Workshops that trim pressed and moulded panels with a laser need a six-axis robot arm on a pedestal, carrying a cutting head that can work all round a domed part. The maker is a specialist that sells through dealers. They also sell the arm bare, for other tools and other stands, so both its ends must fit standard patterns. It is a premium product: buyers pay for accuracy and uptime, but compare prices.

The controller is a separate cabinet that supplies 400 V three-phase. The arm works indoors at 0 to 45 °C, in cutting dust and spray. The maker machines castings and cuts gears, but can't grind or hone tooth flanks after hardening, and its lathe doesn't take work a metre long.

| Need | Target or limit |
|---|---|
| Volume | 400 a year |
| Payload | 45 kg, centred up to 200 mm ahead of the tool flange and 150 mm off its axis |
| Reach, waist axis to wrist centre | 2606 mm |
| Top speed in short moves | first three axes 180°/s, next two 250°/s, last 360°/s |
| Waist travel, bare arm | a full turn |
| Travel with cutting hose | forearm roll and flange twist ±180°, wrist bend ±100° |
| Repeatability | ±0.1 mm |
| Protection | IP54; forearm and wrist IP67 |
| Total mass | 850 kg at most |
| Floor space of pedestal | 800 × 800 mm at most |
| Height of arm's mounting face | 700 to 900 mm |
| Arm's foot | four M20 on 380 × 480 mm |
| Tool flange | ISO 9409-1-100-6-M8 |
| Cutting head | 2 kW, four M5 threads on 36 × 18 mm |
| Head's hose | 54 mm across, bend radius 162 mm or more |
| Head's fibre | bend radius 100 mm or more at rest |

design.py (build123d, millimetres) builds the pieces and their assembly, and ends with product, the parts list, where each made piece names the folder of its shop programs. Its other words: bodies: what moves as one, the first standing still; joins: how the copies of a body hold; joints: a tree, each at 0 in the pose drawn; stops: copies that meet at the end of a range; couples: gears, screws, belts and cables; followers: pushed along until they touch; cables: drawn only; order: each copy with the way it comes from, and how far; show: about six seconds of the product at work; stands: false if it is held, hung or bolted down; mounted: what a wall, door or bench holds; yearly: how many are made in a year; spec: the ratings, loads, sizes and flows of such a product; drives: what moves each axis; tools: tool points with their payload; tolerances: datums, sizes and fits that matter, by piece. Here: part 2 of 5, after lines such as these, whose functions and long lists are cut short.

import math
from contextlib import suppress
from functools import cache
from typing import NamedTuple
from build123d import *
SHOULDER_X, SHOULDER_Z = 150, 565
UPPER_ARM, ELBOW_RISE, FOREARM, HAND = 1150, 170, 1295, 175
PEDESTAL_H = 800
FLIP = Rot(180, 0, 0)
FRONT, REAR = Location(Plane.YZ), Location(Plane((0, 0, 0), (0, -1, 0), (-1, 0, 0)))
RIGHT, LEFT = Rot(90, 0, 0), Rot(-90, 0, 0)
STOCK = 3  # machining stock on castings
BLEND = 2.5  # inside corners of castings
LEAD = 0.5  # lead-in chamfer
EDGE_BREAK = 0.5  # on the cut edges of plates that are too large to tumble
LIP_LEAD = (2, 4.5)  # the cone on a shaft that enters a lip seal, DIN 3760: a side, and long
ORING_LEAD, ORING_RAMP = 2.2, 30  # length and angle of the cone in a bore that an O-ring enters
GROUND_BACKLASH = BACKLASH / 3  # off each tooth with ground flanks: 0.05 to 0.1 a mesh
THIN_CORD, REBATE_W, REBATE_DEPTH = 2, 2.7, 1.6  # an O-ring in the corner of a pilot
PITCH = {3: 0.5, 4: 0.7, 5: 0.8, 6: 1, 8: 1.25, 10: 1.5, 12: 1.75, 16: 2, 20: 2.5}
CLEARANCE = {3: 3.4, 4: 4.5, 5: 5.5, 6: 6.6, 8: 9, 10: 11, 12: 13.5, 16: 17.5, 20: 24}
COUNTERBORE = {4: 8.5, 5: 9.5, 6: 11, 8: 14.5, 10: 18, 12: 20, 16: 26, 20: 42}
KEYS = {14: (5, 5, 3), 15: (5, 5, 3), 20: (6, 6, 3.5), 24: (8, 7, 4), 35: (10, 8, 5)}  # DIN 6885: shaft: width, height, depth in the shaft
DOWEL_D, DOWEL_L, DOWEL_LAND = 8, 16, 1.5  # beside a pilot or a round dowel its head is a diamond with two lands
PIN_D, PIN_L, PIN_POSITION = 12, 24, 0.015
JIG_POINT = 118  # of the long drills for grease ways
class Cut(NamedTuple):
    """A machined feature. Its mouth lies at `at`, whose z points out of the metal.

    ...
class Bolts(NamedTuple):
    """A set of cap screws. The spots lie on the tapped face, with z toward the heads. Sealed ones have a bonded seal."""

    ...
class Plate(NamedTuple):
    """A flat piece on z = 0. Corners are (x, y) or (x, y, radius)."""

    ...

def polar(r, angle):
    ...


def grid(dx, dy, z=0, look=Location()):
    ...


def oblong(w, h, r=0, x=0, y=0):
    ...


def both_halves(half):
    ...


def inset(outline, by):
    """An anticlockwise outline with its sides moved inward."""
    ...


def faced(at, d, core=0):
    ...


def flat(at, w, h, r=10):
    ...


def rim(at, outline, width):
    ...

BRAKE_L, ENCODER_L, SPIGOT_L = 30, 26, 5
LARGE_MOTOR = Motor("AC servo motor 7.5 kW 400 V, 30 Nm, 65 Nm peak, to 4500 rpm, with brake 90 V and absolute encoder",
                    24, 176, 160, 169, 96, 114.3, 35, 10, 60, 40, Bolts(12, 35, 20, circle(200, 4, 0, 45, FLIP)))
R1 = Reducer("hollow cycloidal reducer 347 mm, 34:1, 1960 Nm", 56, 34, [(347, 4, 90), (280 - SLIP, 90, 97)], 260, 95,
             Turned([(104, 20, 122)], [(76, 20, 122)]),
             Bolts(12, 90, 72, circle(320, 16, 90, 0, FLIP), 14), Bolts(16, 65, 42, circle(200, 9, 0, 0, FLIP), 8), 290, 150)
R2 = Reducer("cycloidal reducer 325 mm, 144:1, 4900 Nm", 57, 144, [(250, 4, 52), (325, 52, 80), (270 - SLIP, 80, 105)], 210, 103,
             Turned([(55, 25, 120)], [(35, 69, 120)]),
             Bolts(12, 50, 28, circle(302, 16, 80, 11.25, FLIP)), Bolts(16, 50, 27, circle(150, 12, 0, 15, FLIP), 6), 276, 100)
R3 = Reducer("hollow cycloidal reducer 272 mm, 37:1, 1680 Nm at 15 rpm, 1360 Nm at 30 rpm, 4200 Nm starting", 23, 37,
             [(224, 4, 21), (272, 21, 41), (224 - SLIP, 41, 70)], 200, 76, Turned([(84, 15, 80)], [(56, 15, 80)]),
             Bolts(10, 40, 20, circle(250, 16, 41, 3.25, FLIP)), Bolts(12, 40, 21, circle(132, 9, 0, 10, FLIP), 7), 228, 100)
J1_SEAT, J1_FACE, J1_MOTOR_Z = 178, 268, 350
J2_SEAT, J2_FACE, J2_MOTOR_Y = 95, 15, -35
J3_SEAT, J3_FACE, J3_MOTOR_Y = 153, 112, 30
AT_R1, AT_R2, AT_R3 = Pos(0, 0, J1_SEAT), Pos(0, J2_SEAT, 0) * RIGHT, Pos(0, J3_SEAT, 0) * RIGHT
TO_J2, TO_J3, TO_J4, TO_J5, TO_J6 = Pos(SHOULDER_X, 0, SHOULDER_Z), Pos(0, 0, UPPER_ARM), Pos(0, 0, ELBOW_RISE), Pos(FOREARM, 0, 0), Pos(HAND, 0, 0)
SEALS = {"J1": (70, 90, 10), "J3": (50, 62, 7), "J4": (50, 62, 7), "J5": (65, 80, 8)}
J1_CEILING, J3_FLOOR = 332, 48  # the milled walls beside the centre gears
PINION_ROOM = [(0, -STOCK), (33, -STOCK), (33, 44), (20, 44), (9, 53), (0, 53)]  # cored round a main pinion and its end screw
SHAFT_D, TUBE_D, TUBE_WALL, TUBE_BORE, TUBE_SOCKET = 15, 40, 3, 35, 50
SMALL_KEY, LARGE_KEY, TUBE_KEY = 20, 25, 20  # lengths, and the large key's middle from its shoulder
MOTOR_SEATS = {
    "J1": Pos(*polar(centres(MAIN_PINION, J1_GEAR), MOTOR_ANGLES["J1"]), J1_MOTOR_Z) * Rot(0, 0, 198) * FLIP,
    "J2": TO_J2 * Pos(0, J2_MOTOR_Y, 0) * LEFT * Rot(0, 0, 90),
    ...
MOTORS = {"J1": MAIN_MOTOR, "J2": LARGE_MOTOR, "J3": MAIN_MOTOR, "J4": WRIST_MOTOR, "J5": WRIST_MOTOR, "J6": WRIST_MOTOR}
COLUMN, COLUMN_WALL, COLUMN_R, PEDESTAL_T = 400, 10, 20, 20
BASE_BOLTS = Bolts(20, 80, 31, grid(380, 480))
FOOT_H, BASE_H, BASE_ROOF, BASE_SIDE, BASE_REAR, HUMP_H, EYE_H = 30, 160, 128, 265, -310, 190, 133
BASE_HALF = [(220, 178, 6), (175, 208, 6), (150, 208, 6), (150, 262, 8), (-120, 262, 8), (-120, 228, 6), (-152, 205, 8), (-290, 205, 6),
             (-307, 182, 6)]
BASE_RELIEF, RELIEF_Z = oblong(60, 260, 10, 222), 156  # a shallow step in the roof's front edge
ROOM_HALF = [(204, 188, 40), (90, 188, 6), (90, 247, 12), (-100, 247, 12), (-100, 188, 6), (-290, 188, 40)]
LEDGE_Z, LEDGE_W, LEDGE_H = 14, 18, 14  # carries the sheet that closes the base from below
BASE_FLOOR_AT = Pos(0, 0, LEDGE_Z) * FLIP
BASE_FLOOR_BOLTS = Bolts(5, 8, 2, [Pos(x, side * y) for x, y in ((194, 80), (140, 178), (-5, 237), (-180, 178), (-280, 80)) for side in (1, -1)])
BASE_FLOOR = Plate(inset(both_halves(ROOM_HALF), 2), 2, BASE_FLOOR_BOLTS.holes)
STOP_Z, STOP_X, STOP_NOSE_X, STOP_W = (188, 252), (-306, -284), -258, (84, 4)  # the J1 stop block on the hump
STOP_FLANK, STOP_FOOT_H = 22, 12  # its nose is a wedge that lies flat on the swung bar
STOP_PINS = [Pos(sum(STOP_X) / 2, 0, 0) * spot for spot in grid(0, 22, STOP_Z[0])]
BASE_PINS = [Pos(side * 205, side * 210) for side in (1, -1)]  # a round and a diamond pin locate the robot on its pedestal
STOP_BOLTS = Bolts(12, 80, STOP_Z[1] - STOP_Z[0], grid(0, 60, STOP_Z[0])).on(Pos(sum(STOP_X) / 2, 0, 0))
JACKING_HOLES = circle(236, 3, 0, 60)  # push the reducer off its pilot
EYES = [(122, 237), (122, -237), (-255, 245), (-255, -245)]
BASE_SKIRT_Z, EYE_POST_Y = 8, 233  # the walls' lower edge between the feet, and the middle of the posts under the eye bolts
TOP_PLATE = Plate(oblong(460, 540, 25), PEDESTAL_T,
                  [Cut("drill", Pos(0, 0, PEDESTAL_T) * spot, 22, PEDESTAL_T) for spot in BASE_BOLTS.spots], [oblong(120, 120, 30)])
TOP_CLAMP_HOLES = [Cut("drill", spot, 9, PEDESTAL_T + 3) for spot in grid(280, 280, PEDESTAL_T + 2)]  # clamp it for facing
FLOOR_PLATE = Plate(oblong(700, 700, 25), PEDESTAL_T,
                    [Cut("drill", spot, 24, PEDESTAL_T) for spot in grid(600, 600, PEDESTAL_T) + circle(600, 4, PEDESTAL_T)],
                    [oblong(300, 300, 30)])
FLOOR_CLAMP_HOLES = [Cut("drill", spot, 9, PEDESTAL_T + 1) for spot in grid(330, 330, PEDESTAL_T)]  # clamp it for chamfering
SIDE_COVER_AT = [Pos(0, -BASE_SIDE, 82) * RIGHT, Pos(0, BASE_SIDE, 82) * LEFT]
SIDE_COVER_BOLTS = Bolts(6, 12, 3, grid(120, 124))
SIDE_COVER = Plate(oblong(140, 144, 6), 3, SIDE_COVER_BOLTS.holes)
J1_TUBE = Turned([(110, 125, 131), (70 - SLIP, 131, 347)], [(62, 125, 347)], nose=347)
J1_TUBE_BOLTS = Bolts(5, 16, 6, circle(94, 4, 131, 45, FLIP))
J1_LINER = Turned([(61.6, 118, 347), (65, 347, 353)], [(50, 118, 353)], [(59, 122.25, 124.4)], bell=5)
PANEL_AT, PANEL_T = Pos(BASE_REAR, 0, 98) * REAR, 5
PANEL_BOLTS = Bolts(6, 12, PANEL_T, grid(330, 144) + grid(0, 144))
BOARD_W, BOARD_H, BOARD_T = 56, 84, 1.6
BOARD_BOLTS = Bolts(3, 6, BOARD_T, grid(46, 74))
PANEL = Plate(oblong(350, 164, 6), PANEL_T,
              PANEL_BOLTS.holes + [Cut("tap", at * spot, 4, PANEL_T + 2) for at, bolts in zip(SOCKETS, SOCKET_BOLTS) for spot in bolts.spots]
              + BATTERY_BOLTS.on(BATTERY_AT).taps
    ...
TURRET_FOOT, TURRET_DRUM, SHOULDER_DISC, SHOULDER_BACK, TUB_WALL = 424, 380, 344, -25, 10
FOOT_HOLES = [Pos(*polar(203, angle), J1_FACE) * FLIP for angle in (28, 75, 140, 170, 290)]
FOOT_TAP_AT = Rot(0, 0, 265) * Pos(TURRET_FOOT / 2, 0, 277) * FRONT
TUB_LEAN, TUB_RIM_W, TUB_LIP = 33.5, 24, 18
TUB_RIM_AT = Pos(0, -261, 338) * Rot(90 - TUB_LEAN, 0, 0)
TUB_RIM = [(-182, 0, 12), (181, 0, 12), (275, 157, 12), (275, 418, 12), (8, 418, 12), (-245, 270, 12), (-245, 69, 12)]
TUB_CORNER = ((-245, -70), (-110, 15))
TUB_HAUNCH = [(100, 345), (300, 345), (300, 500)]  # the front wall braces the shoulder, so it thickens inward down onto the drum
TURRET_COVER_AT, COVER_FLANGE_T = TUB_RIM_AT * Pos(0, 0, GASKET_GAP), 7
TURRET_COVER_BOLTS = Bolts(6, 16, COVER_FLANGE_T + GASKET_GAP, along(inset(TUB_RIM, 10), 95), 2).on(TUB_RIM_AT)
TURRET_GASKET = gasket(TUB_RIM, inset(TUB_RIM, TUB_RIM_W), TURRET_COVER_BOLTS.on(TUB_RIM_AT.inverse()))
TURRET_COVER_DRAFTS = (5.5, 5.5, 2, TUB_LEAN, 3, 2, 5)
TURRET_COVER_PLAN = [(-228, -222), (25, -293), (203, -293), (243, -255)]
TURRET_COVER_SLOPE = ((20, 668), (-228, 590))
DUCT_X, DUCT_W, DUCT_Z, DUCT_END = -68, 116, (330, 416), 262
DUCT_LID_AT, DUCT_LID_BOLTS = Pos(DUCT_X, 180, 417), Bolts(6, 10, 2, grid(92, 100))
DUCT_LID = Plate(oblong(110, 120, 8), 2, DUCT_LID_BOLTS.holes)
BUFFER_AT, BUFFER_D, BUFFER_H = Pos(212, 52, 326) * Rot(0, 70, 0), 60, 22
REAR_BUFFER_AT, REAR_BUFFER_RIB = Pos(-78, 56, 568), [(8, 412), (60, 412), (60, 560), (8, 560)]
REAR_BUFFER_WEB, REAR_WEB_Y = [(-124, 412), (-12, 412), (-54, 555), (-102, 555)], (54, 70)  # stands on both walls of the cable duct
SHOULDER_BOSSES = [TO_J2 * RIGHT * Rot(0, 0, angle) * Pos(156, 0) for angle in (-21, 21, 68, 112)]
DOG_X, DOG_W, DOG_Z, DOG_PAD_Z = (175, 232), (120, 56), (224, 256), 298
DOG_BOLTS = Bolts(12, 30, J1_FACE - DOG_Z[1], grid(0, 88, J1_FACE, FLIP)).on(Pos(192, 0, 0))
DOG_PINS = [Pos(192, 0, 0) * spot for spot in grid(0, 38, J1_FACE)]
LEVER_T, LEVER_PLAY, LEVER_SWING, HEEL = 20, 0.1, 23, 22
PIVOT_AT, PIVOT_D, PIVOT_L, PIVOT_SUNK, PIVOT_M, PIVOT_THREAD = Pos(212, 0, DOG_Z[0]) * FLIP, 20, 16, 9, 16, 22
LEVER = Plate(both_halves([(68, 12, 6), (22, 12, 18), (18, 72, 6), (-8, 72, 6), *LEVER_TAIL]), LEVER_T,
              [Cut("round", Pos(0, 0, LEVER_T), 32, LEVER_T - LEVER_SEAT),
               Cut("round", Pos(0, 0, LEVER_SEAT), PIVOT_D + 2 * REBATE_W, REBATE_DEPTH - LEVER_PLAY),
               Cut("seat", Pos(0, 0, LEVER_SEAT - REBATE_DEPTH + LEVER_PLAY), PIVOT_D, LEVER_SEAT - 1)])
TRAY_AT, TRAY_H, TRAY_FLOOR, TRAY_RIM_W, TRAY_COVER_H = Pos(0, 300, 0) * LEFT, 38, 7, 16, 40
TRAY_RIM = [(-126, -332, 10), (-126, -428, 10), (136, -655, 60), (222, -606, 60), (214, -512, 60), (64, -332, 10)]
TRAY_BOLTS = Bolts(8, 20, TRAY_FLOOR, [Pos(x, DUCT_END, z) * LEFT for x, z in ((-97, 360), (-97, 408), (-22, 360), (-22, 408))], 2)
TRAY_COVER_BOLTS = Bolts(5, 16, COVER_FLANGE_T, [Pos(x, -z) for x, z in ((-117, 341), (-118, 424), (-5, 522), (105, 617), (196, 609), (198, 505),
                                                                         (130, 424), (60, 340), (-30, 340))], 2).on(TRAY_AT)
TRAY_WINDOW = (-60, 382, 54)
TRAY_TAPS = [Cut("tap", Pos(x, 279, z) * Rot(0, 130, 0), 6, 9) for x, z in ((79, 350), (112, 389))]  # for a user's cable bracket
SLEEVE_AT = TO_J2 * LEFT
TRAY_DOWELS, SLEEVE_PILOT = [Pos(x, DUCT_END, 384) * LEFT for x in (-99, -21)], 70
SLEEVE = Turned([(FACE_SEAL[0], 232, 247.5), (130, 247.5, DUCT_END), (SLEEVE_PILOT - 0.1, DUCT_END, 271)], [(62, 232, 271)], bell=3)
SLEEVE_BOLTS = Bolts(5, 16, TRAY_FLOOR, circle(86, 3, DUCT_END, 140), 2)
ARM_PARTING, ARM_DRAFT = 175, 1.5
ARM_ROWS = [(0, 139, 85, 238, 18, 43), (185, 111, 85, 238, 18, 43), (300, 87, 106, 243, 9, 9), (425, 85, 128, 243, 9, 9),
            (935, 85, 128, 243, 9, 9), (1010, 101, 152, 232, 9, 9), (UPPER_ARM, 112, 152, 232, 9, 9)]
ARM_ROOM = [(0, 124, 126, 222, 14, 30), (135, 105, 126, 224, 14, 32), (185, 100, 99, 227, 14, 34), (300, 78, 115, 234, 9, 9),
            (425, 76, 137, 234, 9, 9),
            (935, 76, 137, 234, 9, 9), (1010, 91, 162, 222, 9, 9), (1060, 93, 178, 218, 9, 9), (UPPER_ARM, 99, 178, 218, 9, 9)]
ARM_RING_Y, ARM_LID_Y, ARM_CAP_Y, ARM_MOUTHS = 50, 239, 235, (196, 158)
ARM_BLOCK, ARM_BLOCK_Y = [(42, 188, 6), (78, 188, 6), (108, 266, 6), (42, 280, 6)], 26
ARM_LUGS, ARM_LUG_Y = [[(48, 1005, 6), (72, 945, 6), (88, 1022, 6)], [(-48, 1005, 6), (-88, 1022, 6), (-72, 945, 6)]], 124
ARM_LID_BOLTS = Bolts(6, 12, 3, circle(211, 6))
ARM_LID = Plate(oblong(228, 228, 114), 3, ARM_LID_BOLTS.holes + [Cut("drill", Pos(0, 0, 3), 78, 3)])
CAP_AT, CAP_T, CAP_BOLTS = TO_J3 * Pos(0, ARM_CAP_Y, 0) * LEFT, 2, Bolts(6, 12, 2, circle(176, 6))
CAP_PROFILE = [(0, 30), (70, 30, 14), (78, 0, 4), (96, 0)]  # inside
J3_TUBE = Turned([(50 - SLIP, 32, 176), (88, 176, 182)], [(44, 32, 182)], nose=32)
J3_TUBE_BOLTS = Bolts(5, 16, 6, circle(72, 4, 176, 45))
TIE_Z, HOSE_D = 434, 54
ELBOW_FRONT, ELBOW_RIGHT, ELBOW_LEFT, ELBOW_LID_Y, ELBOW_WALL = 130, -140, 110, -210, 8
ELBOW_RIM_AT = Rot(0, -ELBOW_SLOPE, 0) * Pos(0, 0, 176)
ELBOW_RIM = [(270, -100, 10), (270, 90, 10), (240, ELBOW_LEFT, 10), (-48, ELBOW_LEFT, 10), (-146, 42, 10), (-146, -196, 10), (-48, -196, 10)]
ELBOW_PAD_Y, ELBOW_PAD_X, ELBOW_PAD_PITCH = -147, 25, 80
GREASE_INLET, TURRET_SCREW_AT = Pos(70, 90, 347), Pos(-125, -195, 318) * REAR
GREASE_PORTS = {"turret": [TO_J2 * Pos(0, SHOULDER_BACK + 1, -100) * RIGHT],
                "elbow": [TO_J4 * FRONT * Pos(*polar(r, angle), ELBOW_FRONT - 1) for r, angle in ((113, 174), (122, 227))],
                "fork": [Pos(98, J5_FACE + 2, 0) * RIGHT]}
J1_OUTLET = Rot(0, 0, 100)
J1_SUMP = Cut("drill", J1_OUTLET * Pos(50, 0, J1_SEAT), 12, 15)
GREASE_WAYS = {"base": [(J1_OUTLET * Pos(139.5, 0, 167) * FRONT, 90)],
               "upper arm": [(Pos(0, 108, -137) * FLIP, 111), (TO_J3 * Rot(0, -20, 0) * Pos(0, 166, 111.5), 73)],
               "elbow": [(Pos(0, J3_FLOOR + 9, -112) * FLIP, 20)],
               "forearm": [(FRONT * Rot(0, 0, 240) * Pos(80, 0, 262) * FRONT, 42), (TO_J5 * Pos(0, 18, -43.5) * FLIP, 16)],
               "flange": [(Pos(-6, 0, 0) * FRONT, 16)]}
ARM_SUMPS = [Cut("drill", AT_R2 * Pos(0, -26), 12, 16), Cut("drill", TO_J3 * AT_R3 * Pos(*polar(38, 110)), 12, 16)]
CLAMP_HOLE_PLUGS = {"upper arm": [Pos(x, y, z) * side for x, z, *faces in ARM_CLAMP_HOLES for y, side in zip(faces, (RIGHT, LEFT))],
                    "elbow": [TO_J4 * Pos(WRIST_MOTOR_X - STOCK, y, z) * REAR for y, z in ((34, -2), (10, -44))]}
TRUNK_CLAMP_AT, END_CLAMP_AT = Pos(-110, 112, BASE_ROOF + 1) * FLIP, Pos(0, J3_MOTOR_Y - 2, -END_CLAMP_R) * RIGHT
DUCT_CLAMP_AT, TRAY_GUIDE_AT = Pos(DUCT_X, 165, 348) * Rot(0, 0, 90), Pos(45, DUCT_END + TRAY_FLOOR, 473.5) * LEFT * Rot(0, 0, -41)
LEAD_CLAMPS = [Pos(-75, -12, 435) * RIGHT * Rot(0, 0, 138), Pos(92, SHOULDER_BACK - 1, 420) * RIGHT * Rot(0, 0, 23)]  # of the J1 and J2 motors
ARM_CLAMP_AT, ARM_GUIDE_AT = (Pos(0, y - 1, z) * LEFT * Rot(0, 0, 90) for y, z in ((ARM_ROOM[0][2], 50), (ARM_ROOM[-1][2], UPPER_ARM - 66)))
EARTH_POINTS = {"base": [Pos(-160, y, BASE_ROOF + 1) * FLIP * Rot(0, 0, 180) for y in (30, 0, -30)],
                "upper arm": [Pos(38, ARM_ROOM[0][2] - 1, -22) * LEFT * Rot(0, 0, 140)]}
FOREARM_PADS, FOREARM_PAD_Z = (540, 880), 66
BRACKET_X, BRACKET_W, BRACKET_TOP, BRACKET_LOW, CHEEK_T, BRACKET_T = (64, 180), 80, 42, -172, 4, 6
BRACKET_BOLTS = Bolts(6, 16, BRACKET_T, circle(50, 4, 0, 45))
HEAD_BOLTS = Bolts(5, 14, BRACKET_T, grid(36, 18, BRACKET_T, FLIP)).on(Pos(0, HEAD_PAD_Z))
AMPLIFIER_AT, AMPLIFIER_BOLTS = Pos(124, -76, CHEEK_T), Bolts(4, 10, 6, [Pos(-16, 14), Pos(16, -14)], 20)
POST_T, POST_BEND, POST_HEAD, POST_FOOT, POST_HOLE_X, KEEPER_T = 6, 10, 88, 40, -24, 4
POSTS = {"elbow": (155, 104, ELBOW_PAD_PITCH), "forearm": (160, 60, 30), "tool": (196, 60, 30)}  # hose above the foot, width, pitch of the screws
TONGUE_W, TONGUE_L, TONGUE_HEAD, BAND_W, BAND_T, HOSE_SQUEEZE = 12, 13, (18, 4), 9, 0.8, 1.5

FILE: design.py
TONGUE_AT = Location(Plane((HOSE_D / 2, 0, KEEPER_T), (0, 0, 1), (1, 0, 0)))
BAND_AT = Pos(0, 0, KEEPER_T + TONGUE_L - BAND_W - 0.5) * Rot(0, 0, -90)
POST_AT = {"elbow": [Pos(ELBOW_PAD_X - POST_HOLE_X, ELBOW_PAD_Y, ELBOW_RISE) * RIGHT],
           "forearm": [Pos(x - POST_HOLE_X, 0, FOREARM_PAD_Z) for x in FOREARM_PADS], "tool": [Pos(104, 0, BRACKET_TOP + BRACKET_T)]}
POST_BOLTS = {where: Bolts(6, 12 if where == "tool" else 16, POST_T, grid(0, pitch)).on(Pos(POST_HOLE_X, 0))
              for where, (_, _, pitch) in POSTS.items()}
CHEEK = Plate([(BRACKET_X[0], BRACKET_TOP), (BRACKET_X[0], -40, 6), (158, BRACKET_LOW, 4), (BRACKET_X[1], BRACKET_LOW),
               (BRACKET_X[1], BRACKET_TOP)], CHEEK_T, AMPLIFIER_BOLTS.on(AMPLIFIER_AT).taps, [oblong(64, 56, 9, 122, -12)])
BRACKET_BACK = Plate(oblong(BRACKET_W - 2 * CHEEK_T, 78, 0, 0, BRACKET_TOP - 39), BRACKET_T, BRACKET_BOLTS.holes)
BRACKET_FRONT = Plate(oblong(BRACKET_W - 2 * CHEEK_T, BRACKET_TOP - BRACKET_LOW, 0, 0, (BRACKET_TOP + BRACKET_LOW) / 2), BRACKET_T,
                      HEAD_BOLTS.holes + [Cut("drill", head, 11, BRACKET_T) for head in BRACKET_BOLTS.heads])
BRACKET_ROOF = Plate(oblong(BRACKET_X[1] - BRACKET_X[0], BRACKET_W, 2, sum(BRACKET_X) / 2), BRACKET_T,
                     POST_BOLTS["tool"].on(Pos(0, 0, -BRACKET_TOP) * POST_AT["tool"][0]).taps, [oblong(44, 48, 8, 142)])


# ================================================================ features that many pieces share
def outline_face(corners, at=Location()):
    """A face inside straight sides and rounded corners."""
    runs = []
    for before, here, after in zip(corners[-1:] + corners[:-1], corners, corners[1:] + corners[:1]):
        p, r = Vector(*here[:2]), here[2] if len(here) > 2 else 0
        a, b = (Vector(*before[:2]) - p).normalized(), (Vector(*after[:2]) - p).normalized()
        half = math.radians(a.get_angle(b)) / 2
        runs.append([p + a * (r / math.tan(half)), p + (a + b).normalized() * (r / math.sin(half) - r),
                     p + b * (r / math.tan(half))] if r else [p])
    sides = []
    for run, following in zip(runs, runs[1:] + runs[:1]):
        if len(run) == 3:
            sides.append(Edge.make_three_point_arc(*run))
        if (following[0] - run[-1]).length > 1e-6:
            sides.append(Edge.make_line(run[-1], following[0]))
    return at * Face(Wire(sides))


def prism(corners, z0, z1, at=Location()):
    return at * Solid.extrude(outline_face(corners, Pos(0, 0, z0)), (0, 0, z1 - z0))


def drafted(corners, z0, z1, draft, at=Location()):
    """A prism that narrows from z0 to z1."""
    far = inset(corners, abs(z1 - z0) * math.tan(math.radians(draft)))
    return at * Solid.make_loft([outline_face(corners, Pos(0, 0, z0)).outer_wire(), outline_face(far, Pos(0, 0, z1)).outer_wire()], ruled=True)


def side_prism(corners, y0, y1):
    """An outline in x and z, from y0 to y1."""
    return prism(corners, -y1, -y0, RIGHT)


def block(x0, x1, y0, y1, z0, z1, r=0):
    box = Solid.make_box(x1 - x0, y1 - y0, z1 - z0, Plane((x0, y0, z0)))
    return box.fillet(r, box.edges()) if r else box


def rod(d, z0, z1, at=Location()):
    return at * Solid.make_cylinder(d / 2, z1 - z0, Plane((0, 0, z0)))


def spun(corners, at=Location()):
    """An outline in radius and z, revolved about z."""
    return at * Solid.revolve(outline_face(corners, RIGHT), 360, Axis.Z)


def boss(d, z0, z1, r, at=Location()):
    """A round boss whose edge at z1 is rounded."""
    return spun([(0, z0), (d / 2, z0), (d / 2, z1, r), (0, z1)], at)


def wall_through(p, q, view):
    """A plane through a side of an anticlockwise outline that is drawn in that view, facing out."""
    seen = Plane(view)
    return Plane(seen.from_local_coords(p[:2]), z_dir=(seen.from_local_coords(q[:2]) - seen.from_local_coords(p[:2])).cross(seen.z_dir))


def walls_along(line, view):
    return [wall_through(p, q, view) for p, q in zip(line, line[1:])]


def faceted(planes, r, wall=0):
    """The body inside all the planes, or `wall` further in, with edges of radius r."""
    with BuildPart() as body:
        Box(3000, 3000, 3000)
        for plane in planes:
            split(bisect_by=plane.offset(-wall - r), keep=Keep.BOTTOM)
        if r:
            offset(amount=r)
    return body.part.solid()


def below(solid, at, z=0):
    return solid.split(Plane(at).offset(z), keep=Keep.BOTTOM)


def inside_corners(solid):
    """The sharp inside edges of a solid, in runs that hang together."""
    sides, runs = {}, []
    for face in solid.faces():
        for edge in face.edges():
            sides.setdefault(edge, []).append((face, edge))
    for (face, edge), (other, _) in (pair for pair in sides.values() if len(pair) == 2):
        if face.normal_at(edge @ 0.5).cross(other.normal_at(edge @ 0.5)).dot(edge % 0.5) < -0.4:
            met = [run for run in runs if any(end in link.vertices() for link in run for end in edge.vertices())]
            runs = [run for run in runs if run not in met] + [sum(met, [edge])]
    return runs


def blended(casting):
    """Fillets each long inside corner of a casting that has room for the radius."""
    with BuildPart() as part:
        add(casting)
        for run in inside_corners(part.part):
            if sum(edge.length for edge in run) > 100:
                with suppress(Exception):
                    fillet(run, BLEND)
    return part.part


def tap_drill(m):
    return round(m - PITCH[m] + 0.001, 1)


def drilled(cut):
    """Diameter and depth of the drill that goes first."""
    if cut.kind == "tap":
        return tap_drill(cut.d), cut.depth + 1.6 * PITCH[cut.d]
    return (cut.d - 0.3, cut.depth + 1) if cut.kind == "ream" else (cut.d, cut.depth)


def cutter(cut):
    """The metal that a Cut takes away."""
    r, depth = cut.d / 2, cut.depth
    if cut.kind == "back" and not cut.size:
        return rod(2 * cut.d, -depth, 0, cut.at) - rod(cut.d, -depth, 0, cut.at)
    if cut.kind in ("flat", "back"):
        return prism(oblong(*cut.size, r), -depth, 0, cut.at)
    if cut.kind == "rim":
        return prism(cut.size, -depth, 0, cut.at) - prism(inset(cut.size, cut.d), -depth, 0, cut.at)
    if cut.kind in ("lead", "ramp"):
        flare = depth * math.tan(math.radians(ORING_RAMP)) if cut.kind == "ramp" else depth
        return spun([(0, 0), (r + flare, 0), (r, -depth), (0, -depth)], cut.at)
    if cut.kind == "seat":
        return spun([(0, 0), (r + LEAD, 0), (r, -LEAD), (r, -depth), (0, -depth)], cut.at)
    if cut.kind in ("round", "spot"):
        return rod(cut.d, -depth, 0, cut.at)
    d, deep = drilled(cut)
    pilot = [(d / 2, -depth), (d / 2, -deep)] if deep > depth else []
    return spun([(0, 0), (r, 0), (r, -depth), *pilot, (0, -deep - d / 2 / math.tan(math.radians(cut.point / 2)))], cut.at)


def machine(cuts):
    """Takes the cuts out of the part that is being built."""
    for kinds in (("round", "flat", "rim", "back"), ("seat",), ("spot", "lead", "ramp"), ("drill", "tap", "ream")):
        if tools := [cutter(cut) for cut in cuts if cut.kind in kinds]:
            add(tools, mode=Mode.SUBTRACT)


def stepped(steps, out, nose=None, lead=LEAD):
    """Radius and z along steps, with a lead-in on each edge. out: 1 for a shaft, -1 for a bore."""
    line = []
    for k, (d, z0, z1) in enumerate(steps):
        r = d / 2
        first = k == 0 or steps[k - 1][2] < z0 or out * (d - steps[k - 1][0]) > 2 * LEAD
        last = k == len(steps) - 1 or steps[k + 1][1] > z1 or out * (d - steps[k + 1][0]) > 2 * LEAD
        (deep0, long0), (deep1, long1) = (LIP_LEAD if z == nose else (lead, lead) for z in (z0, z1))
        line += [(r - out * deep0, z0), (r, z0 + long0)] if first else [(r, z0)]
        line += [(r, z1 - long1), (r - out * deep1, z1)] if last else [(r, z1)]
    return line


def bores(steps):
    """The steps of a bore, parted where metal stands between them."""
    gap = next((k for k in range(1, len(steps)) if steps[k - 1][2] < steps[k][1]), None)
    return [steps[:gap], steps[gap:]] if gap else [steps] * bool(steps)


def about_axis(line):
    return spun([(0, line[0][1]), *line, (0, line[-1][1])])


def turned(piece, cuts=()):
    with BuildPart() as part:
        add(about_axis(stepped(piece.outside, 1, piece.nose)))
        for bore in bores(piece.inside):
            add(rod(*bore[0]) if piece.bell else about_axis(stepped(bore, -1)), mode=Mode.SUBTRACT)
        if piece.bell:
            fillet(edges().filter_by(GeomType.CIRCLE).group_by(SortBy.RADIUS)[0], piece.bell)
        for d, z0, z1 in piece.grooves:
            add(rod(d + 20, z0, z1) - rod(d, z0, z1), mode=Mode.SUBTRACT)
        machine(cuts)
    return part.part


def plate(piece):
    with BuildPart() as part:
        with BuildSketch():
            add(outline_face(piece.outline))
            for window in piece.windows:
                add(outline_face(window), mode=Mode.SUBTRACT)
        extrude(amount=piece.t, dir=(0, 0, 1))
        machine(piece.cuts)
    return part.part


def deburred(piece, *levels):
    """Breaks the outer edges of a plate's faces at these heights."""
    with BuildPart() as part:
        add(plate(piece))
        chamfer([edge for face in faces().filter_by(Axis.Z) if round(face.center().Z) in levels for edge in face.outer_wire().edges()], EDGE_BREAK)
    return part.part


def keyway_top(shaft):
    _, height, depth = KEYS[shaft]
    return shaft / 2 - depth + height + 0.3


def keyway(shaft, z0, z1):
    return block(0, keyway_top(shaft), -KEYS[shaft][0] / 2, KEYS[shaft][0] / 2, z0, z1)


def key_at(shaft, z):
    """The floor of a keyseat on the +x side of a shaft; x runs along the shaft."""
    return Pos(shaft / 2 - KEYS[shaft][2], 0, z) * Rot(0, 90, 0)


def keyseat(shaft, length, z):
    width, _, depth = KEYS[shaft]
    return Cut("flat", key_at(shaft, z) * Pos(0, 0, depth), width, depth, size=(length, width))


def open_keyseat(end, out=1):
    """The seat of a square-ended key, open toward the shaft's end at that z."""
    return keyseat(SHAFT_D, SMALL_KEY + 2 * KEYS[SHAFT_D][0], end - out * (SMALL_KEY - KEYS[SHAFT_D][0]) / 2)


def shaft_end(at):
    return Cut("tap", at, 6, 14)


def dowel_hole(at):
    return Cut("ream", at, DOWEL_D, DOWEL_L / 2 + 0.5)


def pin_holes(places):
    return [Cut("ream", at, PIN_D, PIN_L / 2 + 0.5) for at in places]


def half_tooth(module, teeth, r, backlash=GROUND_BACKLASH):
    """Half the angle that an involute tooth of 20 degrees fills at radius r."""
    pitch, pressure = module * teeth / 2, math.radians(20)
    roll = math.acos(min(pitch * math.cos(pressure) / r, 1))
    return math.degrees((math.pi / 2 - backlash) * module / (2 * pitch) + math.tan(pressure) - pressure - math.tan(roll) + roll)


def spur(gear, cuts=()):
    pitch = gear.module * gear.teeth / 2
    root, tip = pitch - 1.25 * gear.module, pitch + 1.1 * gear.module
    start = max(root, pitch * math.cos(math.radians(20)))
    # two arcs a flank, so that they follow the involute well within the backlash
    rise = [(r, half_tooth(gear.module, gear.teeth, r, gear.backlash))
            for r in (root, start, (start + pitch) / 2, pitch, (pitch + tip) / 2, tip)]
    tooth = [(r, -half) for r, half in rise] + rise[::-1] + [(root, 360 / gear.teeth - rise[0][1])]
    sides = []
    for k in range(gear.teeth):
        p = [polar(r, angle + 360 * k / gear.teeth) for r, angle in tooth]
        sides += [*(Edge.make_three_point_arc(*p[i:i + 3]) for i in (1, 3, 6, 8)),
                  *(Edge.make_line(p[i], p[i + 1]) for i in (0, 5, 10, 11) if p[i] != p[i + 1])]
    gaps = Face(Wire.make_circle(tip + 1), [Wire(sides)])
    with BuildPart() as part:
        add(turned(gear.blank, cuts))
        extrude(Pos(0, 0, gear.z0) * gaps, gear.z1 - gear.z0, dir=(0, 0, 1), mode=Mode.SUBTRACT)
        if gear.keyed:
            add(keyway(gear.keyed, gear.blank.outside[0][1], gear.blank.outside[-1][2]), mode=Mode.SUBTRACT)
    return part.part


def mitre_profile(gear):
    """Radius and z of the blank's outside, from the toe to the hub's end."""
    pitch, lean = gear.module * gear.teeth / 2, math.sqrt(0.5)
    toe = 1 - gear.face * lean / pitch
    tip, root = (pitch + gear.module * lean, pitch - gear.module * lean), (pitch - 1.25 * gear.module * lean, pitch + 1.25 * gear.module * lean)
    heel, (hub, back, _) = min(gear.top / 2 / tip[0], 1), gear.hub.outside[0]
    return [(tip[0] * toe, tip[1] * toe), (tip[0] * heel, tip[1] * heel), (tip[0] * heel, back), (hub / 2, back),
            *stepped(gear.hub.outside, 1)[2:]], (root[0] * toe, round(root[1] * toe))


def mitre_gap(gear):
    """The corners of the gap on +x where it crosses the back cone: one flank, from the root outward. Each runs straight to the apex."""
    lean = math.sqrt(0.5)
    teeth = gear.teeth / lean
    pitch = gear.module * teeth / 2
    flank = [polar(r, 180 / teeth - half_tooth(gear.module, teeth, r))
             for r in (pitch + k * gear.module for k in (-1.25, -0.65, -0.2, 0.25, 0.7, 1.3))]
    return [Vector(u * lean, v, gear.module * gear.teeth - u * lean) for u, v in flank]


def mitre(gear, cuts=()):
    outside, (dish_r, dish_z) = mitre_profile(gear)
    flank = mitre_gap(gear)
    section = flank + [Vector(p.X, -p.Y, p.Z) for p in reversed(flank)]
    end = outside[-1][1]
    with BuildPart() as part:
        add(spun([(0, dish_z), (dish_r, dish_z), *outside, (0, end)]))
        with PolarLocations(0, gear.teeth, 180 / gear.teeth):
            add(Solid.make_loft([Wire.make_polygon([p * far for p in section]) for far in (0.6, 1.3)], ruled=True), mode=Mode.SUBTRACT)
        for bore in bores(gear.hub.inside):
            add(about_axis(stepped(bore, -1)), mode=Mode.SUBTRACT)
        for d, z0, z1 in gear.hub.grooves:
            add(rod(d + 20, z0, z1) - rod(d, z0, z1), mode=Mode.SUBTRACT)
        if gear.keyed:
            add(keyway(gear.keyed, dish_z - 1, end), mode=Mode.SUBTRACT)
        machine(cuts)
    return part.part


def mitre_face(gear):
    return mitre_profile(gear)[1][1]


def stem_end(gear):
    return gear.hub.outside[-1][2]


def hood(at, outline, flange, drafts, crown, wall=5):
    """A cast cover: a flange on a rim, and drafted walls that rise from it to the planes of its crown."""
    foot = inset(outline, flange)
    planes = [Plane(at * Pos(0, 0, -30) * FLIP), *crown]
    for p, q, draft in zip(foot, foot[1:] + foot[:1], drafts):
        out = wall_through(p, q, Location()).z_dir + Vector(0, 0, math.tan(math.radians(draft)))
        planes.append(Plane(at * Location(Plane(p[:2], z_dir=out))))
    with BuildPart() as part:
        add(faceted(planes, wall + 2).split(Plane(at), keep=Keep.TOP))
        add(drafted(outline, -STOCK, COVER_FLANGE_T + 1, 2, at))
        add(faceted(planes, 2, wall), mode=Mode.SUBTRACT)
    return blended(part.part)


def machined(casting, cuts):
    with BuildPart() as part:
        add(casting)
        machine(cuts)
    return part.part


def rebate(at, d, core=0):
    """Room for an O-ring round a pilot of diameter d."""
    return Cut("round", at, d + 2 * REBATE_W, REBATE_DEPTH, core)


def sealed_seat(at, d, depth, core):
    return [rebate(at, d, core), Cut("seat", at * Pos(0, 0, -REBATE_DEPTH), d, depth - REBATE_DEPTH, core)]


def spot_tap(at, m, depth, across=13):
    """A thread in a cast face, with a bare flat round it."""
    return [Cut("spot", at * Pos(0, 0, 3), across, 3), Cut("tap", at, m, depth)]


def stud_holes(*places):
    return [cut for at in places for cut in spot_tap(at, 6, 11)]


def earth_holes(body):
    return [cut for at in EARTH_POINTS[body] for cut in spot_tap(at, 6, 11, 22)]


def motor_seat(axis, pad, r, core=0):
    """Pad, spigot bore and threads for a motor. Without a core, the bore comes through from the other side."""
    motor, at = MOTORS[axis], MOTOR_SEATS[axis] * FLIP
    ring, bore = sealed_seat(at, motor.spigot, SPIGOT_L + 1, core or motor.spigot - 2 * STOCK)
    return [flat(at, pad, pad, r), ring, bore if core else bore._replace(kind="lead", depth=LEAD), *motor.bolts.on(MOTOR_SEATS[axis]).taps]


def carrier_seat(reducer, at, core):
    """Pilot recess and dowel hole for a reducer's carrier."""
    return [Cut("seat", at * Pos(0, 0, 3), reducer.carrier, 3, core), dowel_hole(at * reducer.dowel)]


def grease_ports(where):
    return [cut for at in GREASE_PORTS[where] for cut in spot_tap(at, 10, 24)]


def plug_thread(at):
    return Cut("tap", at * Pos(0, 0, 1), 10, 25)


def grease_way(at, length):
    return [Cut("drill", at * Pos(0, 0, 1), tap_drill(10), length + 1, point=JIG_POINT), plug_thread(at)]


def plugged_ways(body):
    return [plug_thread(at) for at in CLAMP_HOLE_PLUGS.get(body, [])] + [cut for at, length in GREASE_WAYS[body] for cut in grease_way(at, length)]


# ================================================================ pedestal and base
def floor_plate_cuts():
    return [Cut("lead", hole.at, hole.d, LEAD) for hole in FLOOR_PLATE.cuts]


def make_floor_plate():
    return machined(deburred(FLOOR_PLATE, PEDESTAL_T), FLOOR_CLAMP_HOLES + floor_plate_cuts())


def top_plate_cuts():
    return pin_holes(at * Pos(0, 0, PEDESTAL_T) for at in BASE_PINS)


def make_top_plate():
    return machined(deburred(TOP_PLATE, 0, PEDESTAL_T), TOP_CLAMP_HOLES + top_plate_cuts())


def make_column():
    with BuildPart() as part:
        with BuildSketch():
            RectangleRounded(COLUMN, COLUMN, COLUMN_R)
            offset(amount=-COLUMN_WALL, mode=Mode.SUBTRACT)
        extrude(amount=PEDESTAL_H - 2 * PEDESTAL_T)
    return part.part


@cache
def base_casting():
    with BuildPart() as part:
        add(prism(both_halves(BASE_HALF), BASE_SKIRT_Z, BASE_H))
        fillet(faces().sort_by(Axis.Z)[-1].edges(), 4)
        add(prism(BASE_RELIEF, RELIEF_Z, BASE_H), mode=Mode.SUBTRACT)
        # the hump over the cables, the reducer's pad and the panel's frame
        add(prism([(-182, 100), (182, 100), (182, 168, 8), (160, HUMP_H, 8), (-160, HUMP_H, 8), (-182, 168, 8)], BASE_REAR + 3, -190, FRONT))
        add(spun([(0, BASE_H - 1), (186, BASE_H - 1), (178, J1_SEAT - 6, 4), (140, J1_SEAT - 6), (140, J1_SEAT + 3 + STOCK),
                  (0, J1_SEAT + 3 + STOCK)]))
        add(prism(oblong(60, 30, 6, 170.5), BASE_H, J1_SEAT, J1_OUTLET), mode=Mode.SUBTRACT)
        add(prism(oblong(354, 168, 8), -20, 0, PANEL_AT))
        for side in (1, -1):
            add(prism(oblong(80, 70, 6, 130, side * 237), EYE_H, BASE_H + 1), mode=Mode.SUBTRACT)
            add(prism(oblong(62, 80, 10, -259, side * EYE_POST_Y), BASE_SKIRT_Z, EYE_H))
            add([prism(oblong(82, 100, 12, 184, side * 225), -STOCK, FOOT_H), prism(oblong(166, 100, 12, -226, side * 225), -STOCK, FOOT_H)])
        add([prism(oblong(142, 146, 7), -18, 0, at) for at in SIDE_COVER_AT])
        # the room inside, the ledge for its floor, and its windows
        room = both_halves(ROOM_HALF)
        add([prism(room, -STOCK, LEDGE_Z), prism(inset(room, LEDGE_W), LEDGE_Z, LEDGE_Z + LEDGE_H),
             prism(room, LEDGE_Z + LEDGE_H, BASE_ROOF)], mode=Mode.SUBTRACT)
        add(prism(oblong(300, 122, 12), -105, STOCK, PANEL_AT), mode=Mode.SUBTRACT)
        add([prism(oblong(96, 84, 12), -24, STOCK, at) for at in SIDE_COVER_AT], mode=Mode.SUBTRACT)
        add(rod(64, 100, 200), mode=Mode.SUBTRACT)
    return blended(part.part)


def base_cuts():
    cuts = [flat(Pos(x, side * 225) * FLIP, w, 110) for x, w in ((184, 92), (-226, 176)) for side in (1, -1)]
    cuts += [faced(Pos(0, 0, J1_TUBE.outside[0][2]) * FLIP, 114, 64), *J1_TUBE_BOLTS.taps, *R1.carrier_bolts.on(AT_R1).holes]
    cuts += [faced(AT_R1 * Pos(0, 0, 3), 290, 64), *carrier_seat(R1, AT_R1, 64), Cut("seat", AT_R1, 70, 48, 64)]
    cuts += [rebate(Pos(0, 0, J1_TUBE.outside[0][2]) * FLIP, 70, 64), *stud_holes(TRUNK_CLAMP_AT), *earth_holes("base")]
    cuts += [flat(Pos((STOP_X[0] + STOP_NOSE_X) / 2 - 6, 0, STOP_Z[0]), 70, STOP_W[0] + 12), J1_SUMP]
    cuts += pin_holes(STOP_PINS + [at * FLIP for at in BASE_PINS])
    for spot in BASE_BOLTS.spots:
        cuts += [Cut("spot", spot * Pos(0, 0, FOOT_H), COUNTERBORE[20], 2), Cut("drill", spot * Pos(0, 0, FOOT_H - 2), CLEARANCE[20], FOOT_H - 2)]
    return cuts


def base_pilots():
    """The jacking holes, and a drain under each eye bolt."""
    drains = [Cut("drill", at, 9, 72) for eye in EYES for at in (Pos(*eye, EYE_H), Pos(*eye, -STOCK) * FLIP)]
    return drains + [Cut("drill", spot * Pos(0, 0, J1_SEAT + 3 + STOCK), 9, 58) for spot in JACKING_HOLES]


def base_taps():
    sets = [*(SIDE_COVER_BOLTS.on(at) for at in SIDE_COVER_AT), PANEL_BOLTS.on(PANEL_AT), BASE_FLOOR_BOLTS.on(BASE_FLOOR_AT), STOP_BOLTS]
    eyes = [Cut("tap", Pos(*eye, EYE_H), 16, 31) for eye in EYES]
    return eyes + [cut for bolts in sets for cut in bolts.taps] + grease_way(*GREASE_WAYS["base"][0])


def make_base():
    return machined(machined(base_casting(), base_pilots()), base_cuts() + base_taps())


def stop_block_cuts():
    """Each side of the wedge is two squares that share a round corner."""
    r, size, lean = 10, 46, math.radians(STOP_FLANK)
    root = STOP_W[1] / 2 + (STOP_NOSE_X - STOP_X[1] - r) * math.tan(lean) + r / math.cos(lean)
    squares = [Pos(STOP_X[1] + r, side * root, STOP_Z[1]) * Rot(0, 0, -side * turn) * Pos(size / 2 - r, side * (size / 2 - r))
               for side in (1, -1) for turn in (0, STOP_FLANK)]
    return ([Cut("flat", at, 2 * r, STOP_Z[1] - STOP_Z[0] - STOP_FOOT_H, size=(size, size)) for at in squares]
            + pin_holes(at * FLIP for at in STOP_PINS))


def make_stop_block():
    return machined(block(STOP_X[0], STOP_NOSE_X, -STOP_W[0] / 2, STOP_W[0] / 2, *STOP_Z), stop_block_cuts() + STOP_BOLTS.holes)


def make_base_floor():
    return plate(BASE_FLOOR)


def make_side_cover():
    return plate(SIDE_COVER)


def make_connector_panel():
    return deburred(PANEL, PANEL.t)

def make_backup_board():
    """Shares the cells' 6 V among the six encoders."""
    return plate(Plate(oblong(BOARD_W, BOARD_H), BOARD_T, [Cut("drill", head, 3.2, BOARD_T) for head in BOARD_BOLTS.heads]))


def make_j1_cable_tube():
    return turned(J1_TUBE, J1_TUBE_BOLTS.holes)


def make_j1_liner():
    return turned(J1_LINER)


# ================================================================ turret
def tub(wall):
    """The trough round the J1 and J2 motors, or its room."""
    side = [(corner.X, corner.Z) for corner in (Plane(TUB_RIM_AT).from_local_coords(p[:2]) for p in inset(TUB_RIM, 1))]
    planes = walls_along(side + side[:1], RIGHT) + [wall_through(*TUB_CORNER[::-1], Location()), Plane(Pos(0, J2_FACE - 3, 0) * LEFT),
                                                    Plane(Pos(0, -320, 0) * RIGHT)]
    return below(faceted(planes, 6, wall), TUB_RIM_AT, -TUB_LIP if wall else -1)


@cache
def turret_casting():
    shoulder = TO_J2 * LEFT
    duct = (DUCT_X - DUCT_W / 2, DUCT_X + DUCT_W / 2)
    with BuildPart() as part:
        add([tub(0), prism(TUB_RIM, -TUB_LIP, STOCK, TUB_RIM_AT)])
        add(tub(TUB_WALL) - block(-20, 300, SHOULDER_BACK, 50, 300, 700) - side_prism(TUB_HAUNCH, -300, 0), mode=Mode.SUBTRACT)
        add(prism(inset(TUB_RIM, TUB_RIM_W), -TUB_LIP - 1, STOCK, TUB_RIM_AT), mode=Mode.SUBTRACT)
        # foot and gear drum
        add(spun([(0, J1_FACE - STOCK), (TURRET_FOOT / 2, J1_FACE - STOCK), (TURRET_FOOT / 2, 288, 5), (TURRET_DRUM / 2 + 3, 290, 8),
                  (TURRET_DRUM / 2, 348, 5), (0, 348)]))
        add([block(-125, 75, -214, -100, 296, 345, 12), block(165, 203, -DOG_W[0] / 2, DOG_W[0] / 2, 276, DOG_PAD_Z, 4)])
        add([prism(oblong(130, 130, 26), -12, STOCK, MOTOR_SEATS["J1"] * FLIP), *(boss(22, -18, 1, 2, at) for at in LEAD_CLAMPS)])
        # the shoulder's disc, its web and the motor's pad
        add(spun([(0, SHOULDER_BACK), (SHOULDER_DISC / 2, SHOULDER_BACK, 6), (SHOULDER_DISC / 2, J2_FACE + STOCK),
                  (0, J2_FACE + STOCK)], shoulder))
        add(side_prism([(40, 285), (209, 285), (304, 490), (40, 490)], SHOULDER_BACK + 1, J2_FACE - 1))
        add(prism(oblong(176, 176, 18), -12, STOCK, MOTOR_SEATS["J2"] * FLIP))
        add([boss(26, 0, 6 - SHOULDER_BACK, 3, at) for at in SHOULDER_BOSSES])
        add([block(-26, 0, -5, 5, 0, 5 - SHOULDER_BACK, 2).moved(at) for at in SHOULDER_BOSSES[:2]])
        # the seats of the shoulder's two buffers
        add(boss(BUFFER_D + 4, -45, 0, 2, BUFFER_AT))
        add([boss(BUFFER_D + 4, -22, 0, 2, REAR_BUFFER_AT), prism(REAR_BUFFER_RIB, -12, 12, Pos(REAR_BUFFER_AT.position.X, 0, 0) * FRONT),
             side_prism(REAR_BUFFER_WEB, *REAR_WEB_Y)])
        # the cable duct, from the waist's axis to the left side
        add([block(duct[0], 50, -10, 62, *DUCT_Z, 8),
             prism(oblong(DUCT_W, DUCT_Z[1] - DUCT_Z[0], 8, DUCT_X, -sum(DUCT_Z) / 2), 20, DUCT_END + STOCK, LEFT)])
        add(prism(oblong(112, 122, 9), -8, STOCK, DUCT_LID_AT))
        add([block(duct[0] + 10, 40, -60, 52, 349, DUCT_Z[1] - 6, 6), block(duct[0] + 19, duct[1] - 19, 20, 238, 349, DUCT_Z[1] - 6, 6)],
            mode=Mode.SUBTRACT)
        add([prism(oblong(72, 80, 12), -15, STOCK, DUCT_LID_AT),
             rod(TRAY_WINDOW[2], 230, 270, Pos(TRAY_WINDOW[0], 0, TRAY_WINDOW[1]) * LEFT)], mode=Mode.SUBTRACT)
        # cored rooms of the gears and reducers
        add(spun([(0, 260), (137, 260), (137, 280), (126, J1_CEILING - STOCK, 6), (36, J1_CEILING - STOCK), (36, 352), (0, 352)]),
            mode=Mode.SUBTRACT)
        add(spun(PINION_ROOM, MOTOR_SEATS["J1"]), mode=Mode.SUBTRACT)
        add([rod(264, -7.5, 30, shoulder), rod(108, -45, 0, shoulder)], mode=Mode.SUBTRACT)
    return blended(part.part)


def turret_cuts():
    foot, shoulder = Pos(0, 0, J1_FACE) * FLIP, TO_J2 * Pos(0, J2_FACE, 0) * LEFT
    ceiling, case_bolts = Pos(0, 0, J1_CEILING) * FLIP, R2.case_bolts.on(TO_J2 * AT_R2)
    cuts = [faced(foot, TURRET_FOOT + 8, 274), Cut("seat", foot, 280, 9, 272), faced(ceiling, 236, 72),
            Cut("seat", ceiling, SEALS["J1"][1], 12, 72), *R1.case_bolts.on(AT_R1).taps, *DOG_BOLTS.taps,
            *pin_holes(at * FLIP for at in DOG_PINS), Cut("tap", TURRET_SCREW_AT, 10, 14)]
    cuts += [Cut("drill", spot, 9, 23) for spot in FOOT_HOLES] + [Cut("tap", FOOT_TAP_AT * Pos(0, 0, 0.5), 6, 10)]
    cuts += [faced(shoulder, SHOULDER_DISC + 4, 264), Cut("seat", shoulder, 270, 25.5, 108),
             Cut("seat", shoulder * Pos(0, 0, -25.5), LARGE_MOTOR.spigot, 28, 108), *case_bolts.taps]
    # outside the trough, the holes of the J2 reducer's screws come through the disc
    cuts += [Cut("drill", spot, tap_drill(case_bolts.m), J2_FACE - SHOULDER_BACK + 0.5) for spot in case_bolts.spots
             if max(spot.position.X - SHOULDER_X, spot.position.Z - SHOULDER_Z) > 140]
    cuts += [flat(Pos(DUCT_X, DUCT_END, sum(DUCT_Z) / 2) * LEFT, DUCT_W + 10, 104), *TRAY_BOLTS.taps, *map(dowel_hole, TRAY_DOWELS)]
    cuts += motor_seat("J2", 178, 18) + [Cut("tap", at * Pos(0, 0, 6 - SHOULDER_BACK), 8, 12) for at in SHOULDER_BOSSES]
    cuts += motor_seat("J1", 132, 26, 66) + [flat(DUCT_LID_AT, 120, 130), *DUCT_LID_BOLTS.on(DUCT_LID_AT).taps]
    cuts += grease_ports("turret") + spot_tap(GREASE_INLET, 10, 22, 18) + stud_holes(DUCT_CLAMP_AT, *LEAD_CLAMPS)
    return cuts + [rim(TUB_RIM_AT, TUB_RIM, TUB_RIM_W), *TURRET_COVER_BOLTS.taps, *(Cut("tap", at, 10, 24) for at in (BUFFER_AT, REAR_BUFFER_AT))]


def make_turret():
    return machined(turret_casting(), turret_cuts())


@cache
def turret_cover_casting():
    crown = walls_along(TURRET_COVER_PLAN, Location()) + [wall_through(*TURRET_COVER_SLOPE, RIGHT)]
    return hood(TURRET_COVER_AT, TUB_RIM, TUB_RIM_W - 2, TURRET_COVER_DRAFTS, crown)


def underside(at, outline):
    box = outline_face(outline).bounding_box()
    return flat(at * Pos(box.center()) * FLIP, box.size.X + 8, box.size.Y + 8)


def turret_cover_cuts():
    return [underside(TURRET_COVER_AT, TUB_RIM), *TURRET_COVER_BOLTS.holes_from_joint]


def make_turret_cover():
    return machined(turret_cover_casting(), turret_cover_cuts())


def make_turret_gasket():
    return plate(TURRET_GASKET)


def make_duct_lid():
    return plate(DUCT_LID)


@cache
def cable_tray_casting():
    with BuildPart() as part:
        add(drafted(TRAY_RIM, STOCK, -TRAY_H - STOCK, 1.5, TRAY_AT))
        add(drafted(inset(TRAY_RIM, TRAY_RIM_W), STOCK, TRAY_FLOOR + 1 - TRAY_H, 2, TRAY_AT), mode=Mode.SUBTRACT)
    return blended(part.part)


def cable_tray_cuts():
    back = [Pos(x, DUCT_END, z) * RIGHT for x, z in (TRAY_WINDOW[:2], (SHOULDER_X, SHOULDER_Z), (48, 488))]
    return [flat(back[2], 366, 330), Cut("round", back[0], TRAY_WINDOW[2], 9), Cut("seat", back[1], SLEEVE_PILOT, 9),
            *(dowel_hole(at * FLIP) for at in TRAY_DOWELS),
            rim(TRAY_AT, TRAY_RIM, TRAY_RIM_W), *TRAY_COVER_BOLTS.taps, *TRAY_BOLTS.holes_from_joint,
            *SLEEVE_BOLTS.on(SLEEVE_AT).holes_from_joint, *stud_holes(TRAY_GUIDE_AT)]


def make_cable_tray():
    return machined(cable_tray_casting(), cable_tray_cuts() + TRAY_TAPS)


@cache
def cable_cover_casting():
    crown = walls_along([(222, 306), (130, 300 + TRAY_COVER_H), (-30, 300 + TRAY_COVER_H), (-126, 306)], Location())
    corners = [wall_through(p, q, LEFT) for p, q in (((105, -615), (165, -619)), ((190, -612), (210, -570)))]
    crown += [Plane(wall.origin + Vector(0, 300, 0), z_dir=wall.z_dir + Vector(0, 0.15, 0)) for wall in corners]
    return hood(TRAY_AT, TRAY_RIM, TRAY_RIM_W, [8] * len(TRAY_RIM), crown)


def cable_cover_cuts():
    return [underside(TRAY_AT, TRAY_RIM), *TRAY_COVER_BOLTS.holes_from_joint]


def make_cable_cover():
    return machined(cable_cover_casting(), cable_cover_cuts())


def make_cable_sleeve():
    return turned(SLEEVE, SLEEVE_BOLTS.taps)


def stop_dog_cuts():
    under = Pos(sum(DOG_X) / 2, 0, DOG_Z[0] - LEVER_T) * FLIP
    steps = [Cut("flat", under * Pos(0, side * (DOG_W[1] / 2 + 22)), 20, DOG_Z[1] - DOG_Z[0] + LEVER_T, size=(DOG_X[1] - DOG_X[0] + 44, 44))
             for side in (1, -1)]
    before_heel = Cut("flat", PIVOT_AT * Pos(30 - HEEL, 0, LEVER_T), 20, LEVER_T, size=(60, DOG_W[1] + 24))
    pivot = [Cut("seat", PIVOT_AT, PIVOT_D, PIVOT_SUNK), Cut("tap", PIVOT_AT * Pos(0, 0, -PIVOT_SUNK), PIVOT_M, PIVOT_THREAD + 4)]
    return [*steps, before_heel, *pivot, *DOG_BOLTS.holes, *pin_holes(DOG_PINS)]


def make_stop_dog():
    return machined(block(*DOG_X, -DOG_W[0] / 2, DOG_W[0] / 2, DOG_Z[0] - LEVER_T, J1_FACE), stop_dog_cuts())


def make_stop_bar():
    return plate(LEVER)


# ================================================================ upper arm
def arm_section(z, half, y0, y1, across, deep, lower_half=False):
    widest = max(ARM_PARTING, y0 + 20)
    lean = math.tan(math.radians(ARM_DRAFT))
    shoulder = half - (y1 - deep - widest) * lean
    side = [(half - (widest - y0) * lean, y0, 13), (half, widest, 0), (shoulder, y1 - deep, 10), (shoulder - across, y1, 10)]
    return outline_face(side + ([(0, y1), (0, y0)] if lower_half else [(-x, y, r) for x, y, r in reversed(side)]), Pos(0, 0, z))


def arm_body(rows):
    """The arm through its rows, closed by half a hub at each end."""
    with BuildPart() as body:
        loft([arm_section(*row) for row in rows], ruled=True)
        for row, way in ((rows[0], 1), (rows[-1], -1)):
            revolve(arm_section(*row, lower_half=True), Axis((0, 0, row[0]), (0, way, 0)), 180)
    return body.part


@cache
def upper_arm_outside():
    with BuildPart() as part:
        add(arm_body(ARM_ROWS))
        add(spun([(0, ARM_RING_Y), (134, ARM_RING_Y, 3), (135.5, 105), (0, 105)], LEFT))
        add(spun([(0, 230), (114, 230), (113.5, ARM_LID_Y + STOCK), (0, ARM_LID_Y + STOCK)], LEFT))
        add(spun([(0, J3_SEAT - 2.5), (94, J3_SEAT - 2.5), (96, J3_SEAT - 3 - STOCK), (107, J3_SEAT - 3 - STOCK), (108.5, 170),
                  (98, ARM_PARTING), (96, ARM_CAP_Y + STOCK), (0, ARM_CAP_Y + STOCK)], TO_J3 * LEFT))
        # the block that meets the buffers, the lug of the zero mark, and two lugs for an optional stop at the elbow
        add(drafted(ARM_BLOCK, -112, -ARM_BLOCK_Y, 2, RIGHT))
        add(drafted([(78, 98, 5), (112, 62, 5), (110, 122, 5), (84, 132, 5)], -100, -60, 2, RIGHT))
        for lug in ARM_LUGS:
            add(drafted(lug, -160, -ARM_LUG_Y, 2, RIGHT))
    return part.part


@cache
def upper_arm_casting():
    with BuildPart() as part:
        add(upper_arm_outside())
        add(arm_body(ARM_ROOM), mode=Mode.SUBTRACT)
        add([rod(ARM_MOUTHS[0], 200, 250, LEFT), rod(ARM_MOUTHS[1], 200, 250, TO_J3 * LEFT)], mode=Mode.SUBTRACT)
        add(spun([(0, ARM_RING_Y), (129, ARM_RING_Y), (127.5, J2_SEAT - 3 - STOCK), (101, J2_SEAT - 3 - STOCK), (99, J2_SEAT - 2.5),
                  (0, J2_SEAT - 2.5)], LEFT), mode=Mode.SUBTRACT)
    return blended(part.part)


def upper_arm_cuts():
    elbow, lid = TO_J3 * AT_R3, Pos(0, ARM_LID_Y, 0) * LEFT
    cuts = [faced(AT_R2 * Pos(0, 0, 3), 254, 196), *carrier_seat(R2, AT_R2, 0), faced(elbow * Pos(0, 0, 3), 222, 186),
            *carrier_seat(R3, elbow, 0), Cut("seat", elbow, 50, 26)]
    cuts += [faced(lid, 240, 170), *ARM_LID_BOLTS.on(lid).taps, *R2.carrier_bolts.on(AT_R2).holes]
    cuts += [faced(CAP_AT, 204, ARM_MOUTHS[1]), *CAP_BOLTS.on(CAP_AT).taps, *R3.carrier_bolts.on(elbow).holes]
    tube = TO_J3 * LEFT * Pos(0, 0, J3_TUBE.outside[0][2])
    return cuts + [faced(tube, 92, 50), rebate(tube, 50, 50), *J3_TUBE_BOLTS.on(TO_J3 * LEFT).taps,
                   *stud_holes(ARM_CLAMP_AT, ARM_GUIDE_AT), *earth_holes("upper arm"), *ARM_SUMPS]


def upper_arm_pilots():
    return [grease_way(at, 42)[0] for at in CLAMP_HOLE_PLUGS["upper arm"]]


def make_upper_arm():
    return machined(machined(upper_arm_casting(), upper_arm_pilots() + upper_arm_cuts()), plugged_ways("upper arm"))


def make_arm_lid():
    return plate(ARM_LID)


def make_elbow_cap():
    (_, top), (crown, _, crown_r), (foot, _, foot_r), (edge, _) = CAP_PROFILE
    shift = CAP_T * math.tan(math.atan2(top, foot - crown) / 2)
    with BuildPart() as part:
        add(spun([*CAP_PROFILE, (edge, CAP_T), (foot + shift, CAP_T, foot_r - CAP_T), (crown + shift, top + CAP_T, crown_r + CAP_T),
                  (0, top + CAP_T)]))
        machine(CAP_BOLTS.holes)
    return part.part


def make_j3_cable_tube():
    return turned(J3_TUBE, J3_TUBE_BOLTS.holes)


# ================================================================ elbow
def elbow_shell(wall, under):
    """The upper part of the housing, or its room, up to so far under the rim."""
    section = [(ELBOW_RIGHT, 52), (ELBOW_LEFT - 1, 52), (ELBOW_LEFT - 1, 280), (86, 302), (-97, 302), (ELBOW_RIGHT, 222)]
    planes = walls_along(section + section[:1], FRONT) + [Plane(Pos(ELBOW_FRONT, 0, 0) * FRONT), Plane(Pos(-212, 0, 0) * REAR),
                                                          wall_through((-138, 109), (-214, 44), Location())]
    return below(faceted(planes, 5, wall), ELBOW_RIM_AT, -under)


def elbow_skirt(wall, under):
    """The wall that carries the rim where it runs out over the lower part, or its room."""
    corners = [Plane(ELBOW_RIM_AT).from_local_coords(inset(ELBOW_RIM, 1)[k][:2]) for k in (-1, 0)]
    side = wall_through(*((corner.X, corner.Y) for corner in corners), Location()).offset(-wall)
    return below(block(-140, 40 - wall, -200, ELBOW_RIGHT + 4 + wall, 64 - wall / 2, 260).split(side, keep=Keep.BOTTOM), ELBOW_RIM_AT, -under)
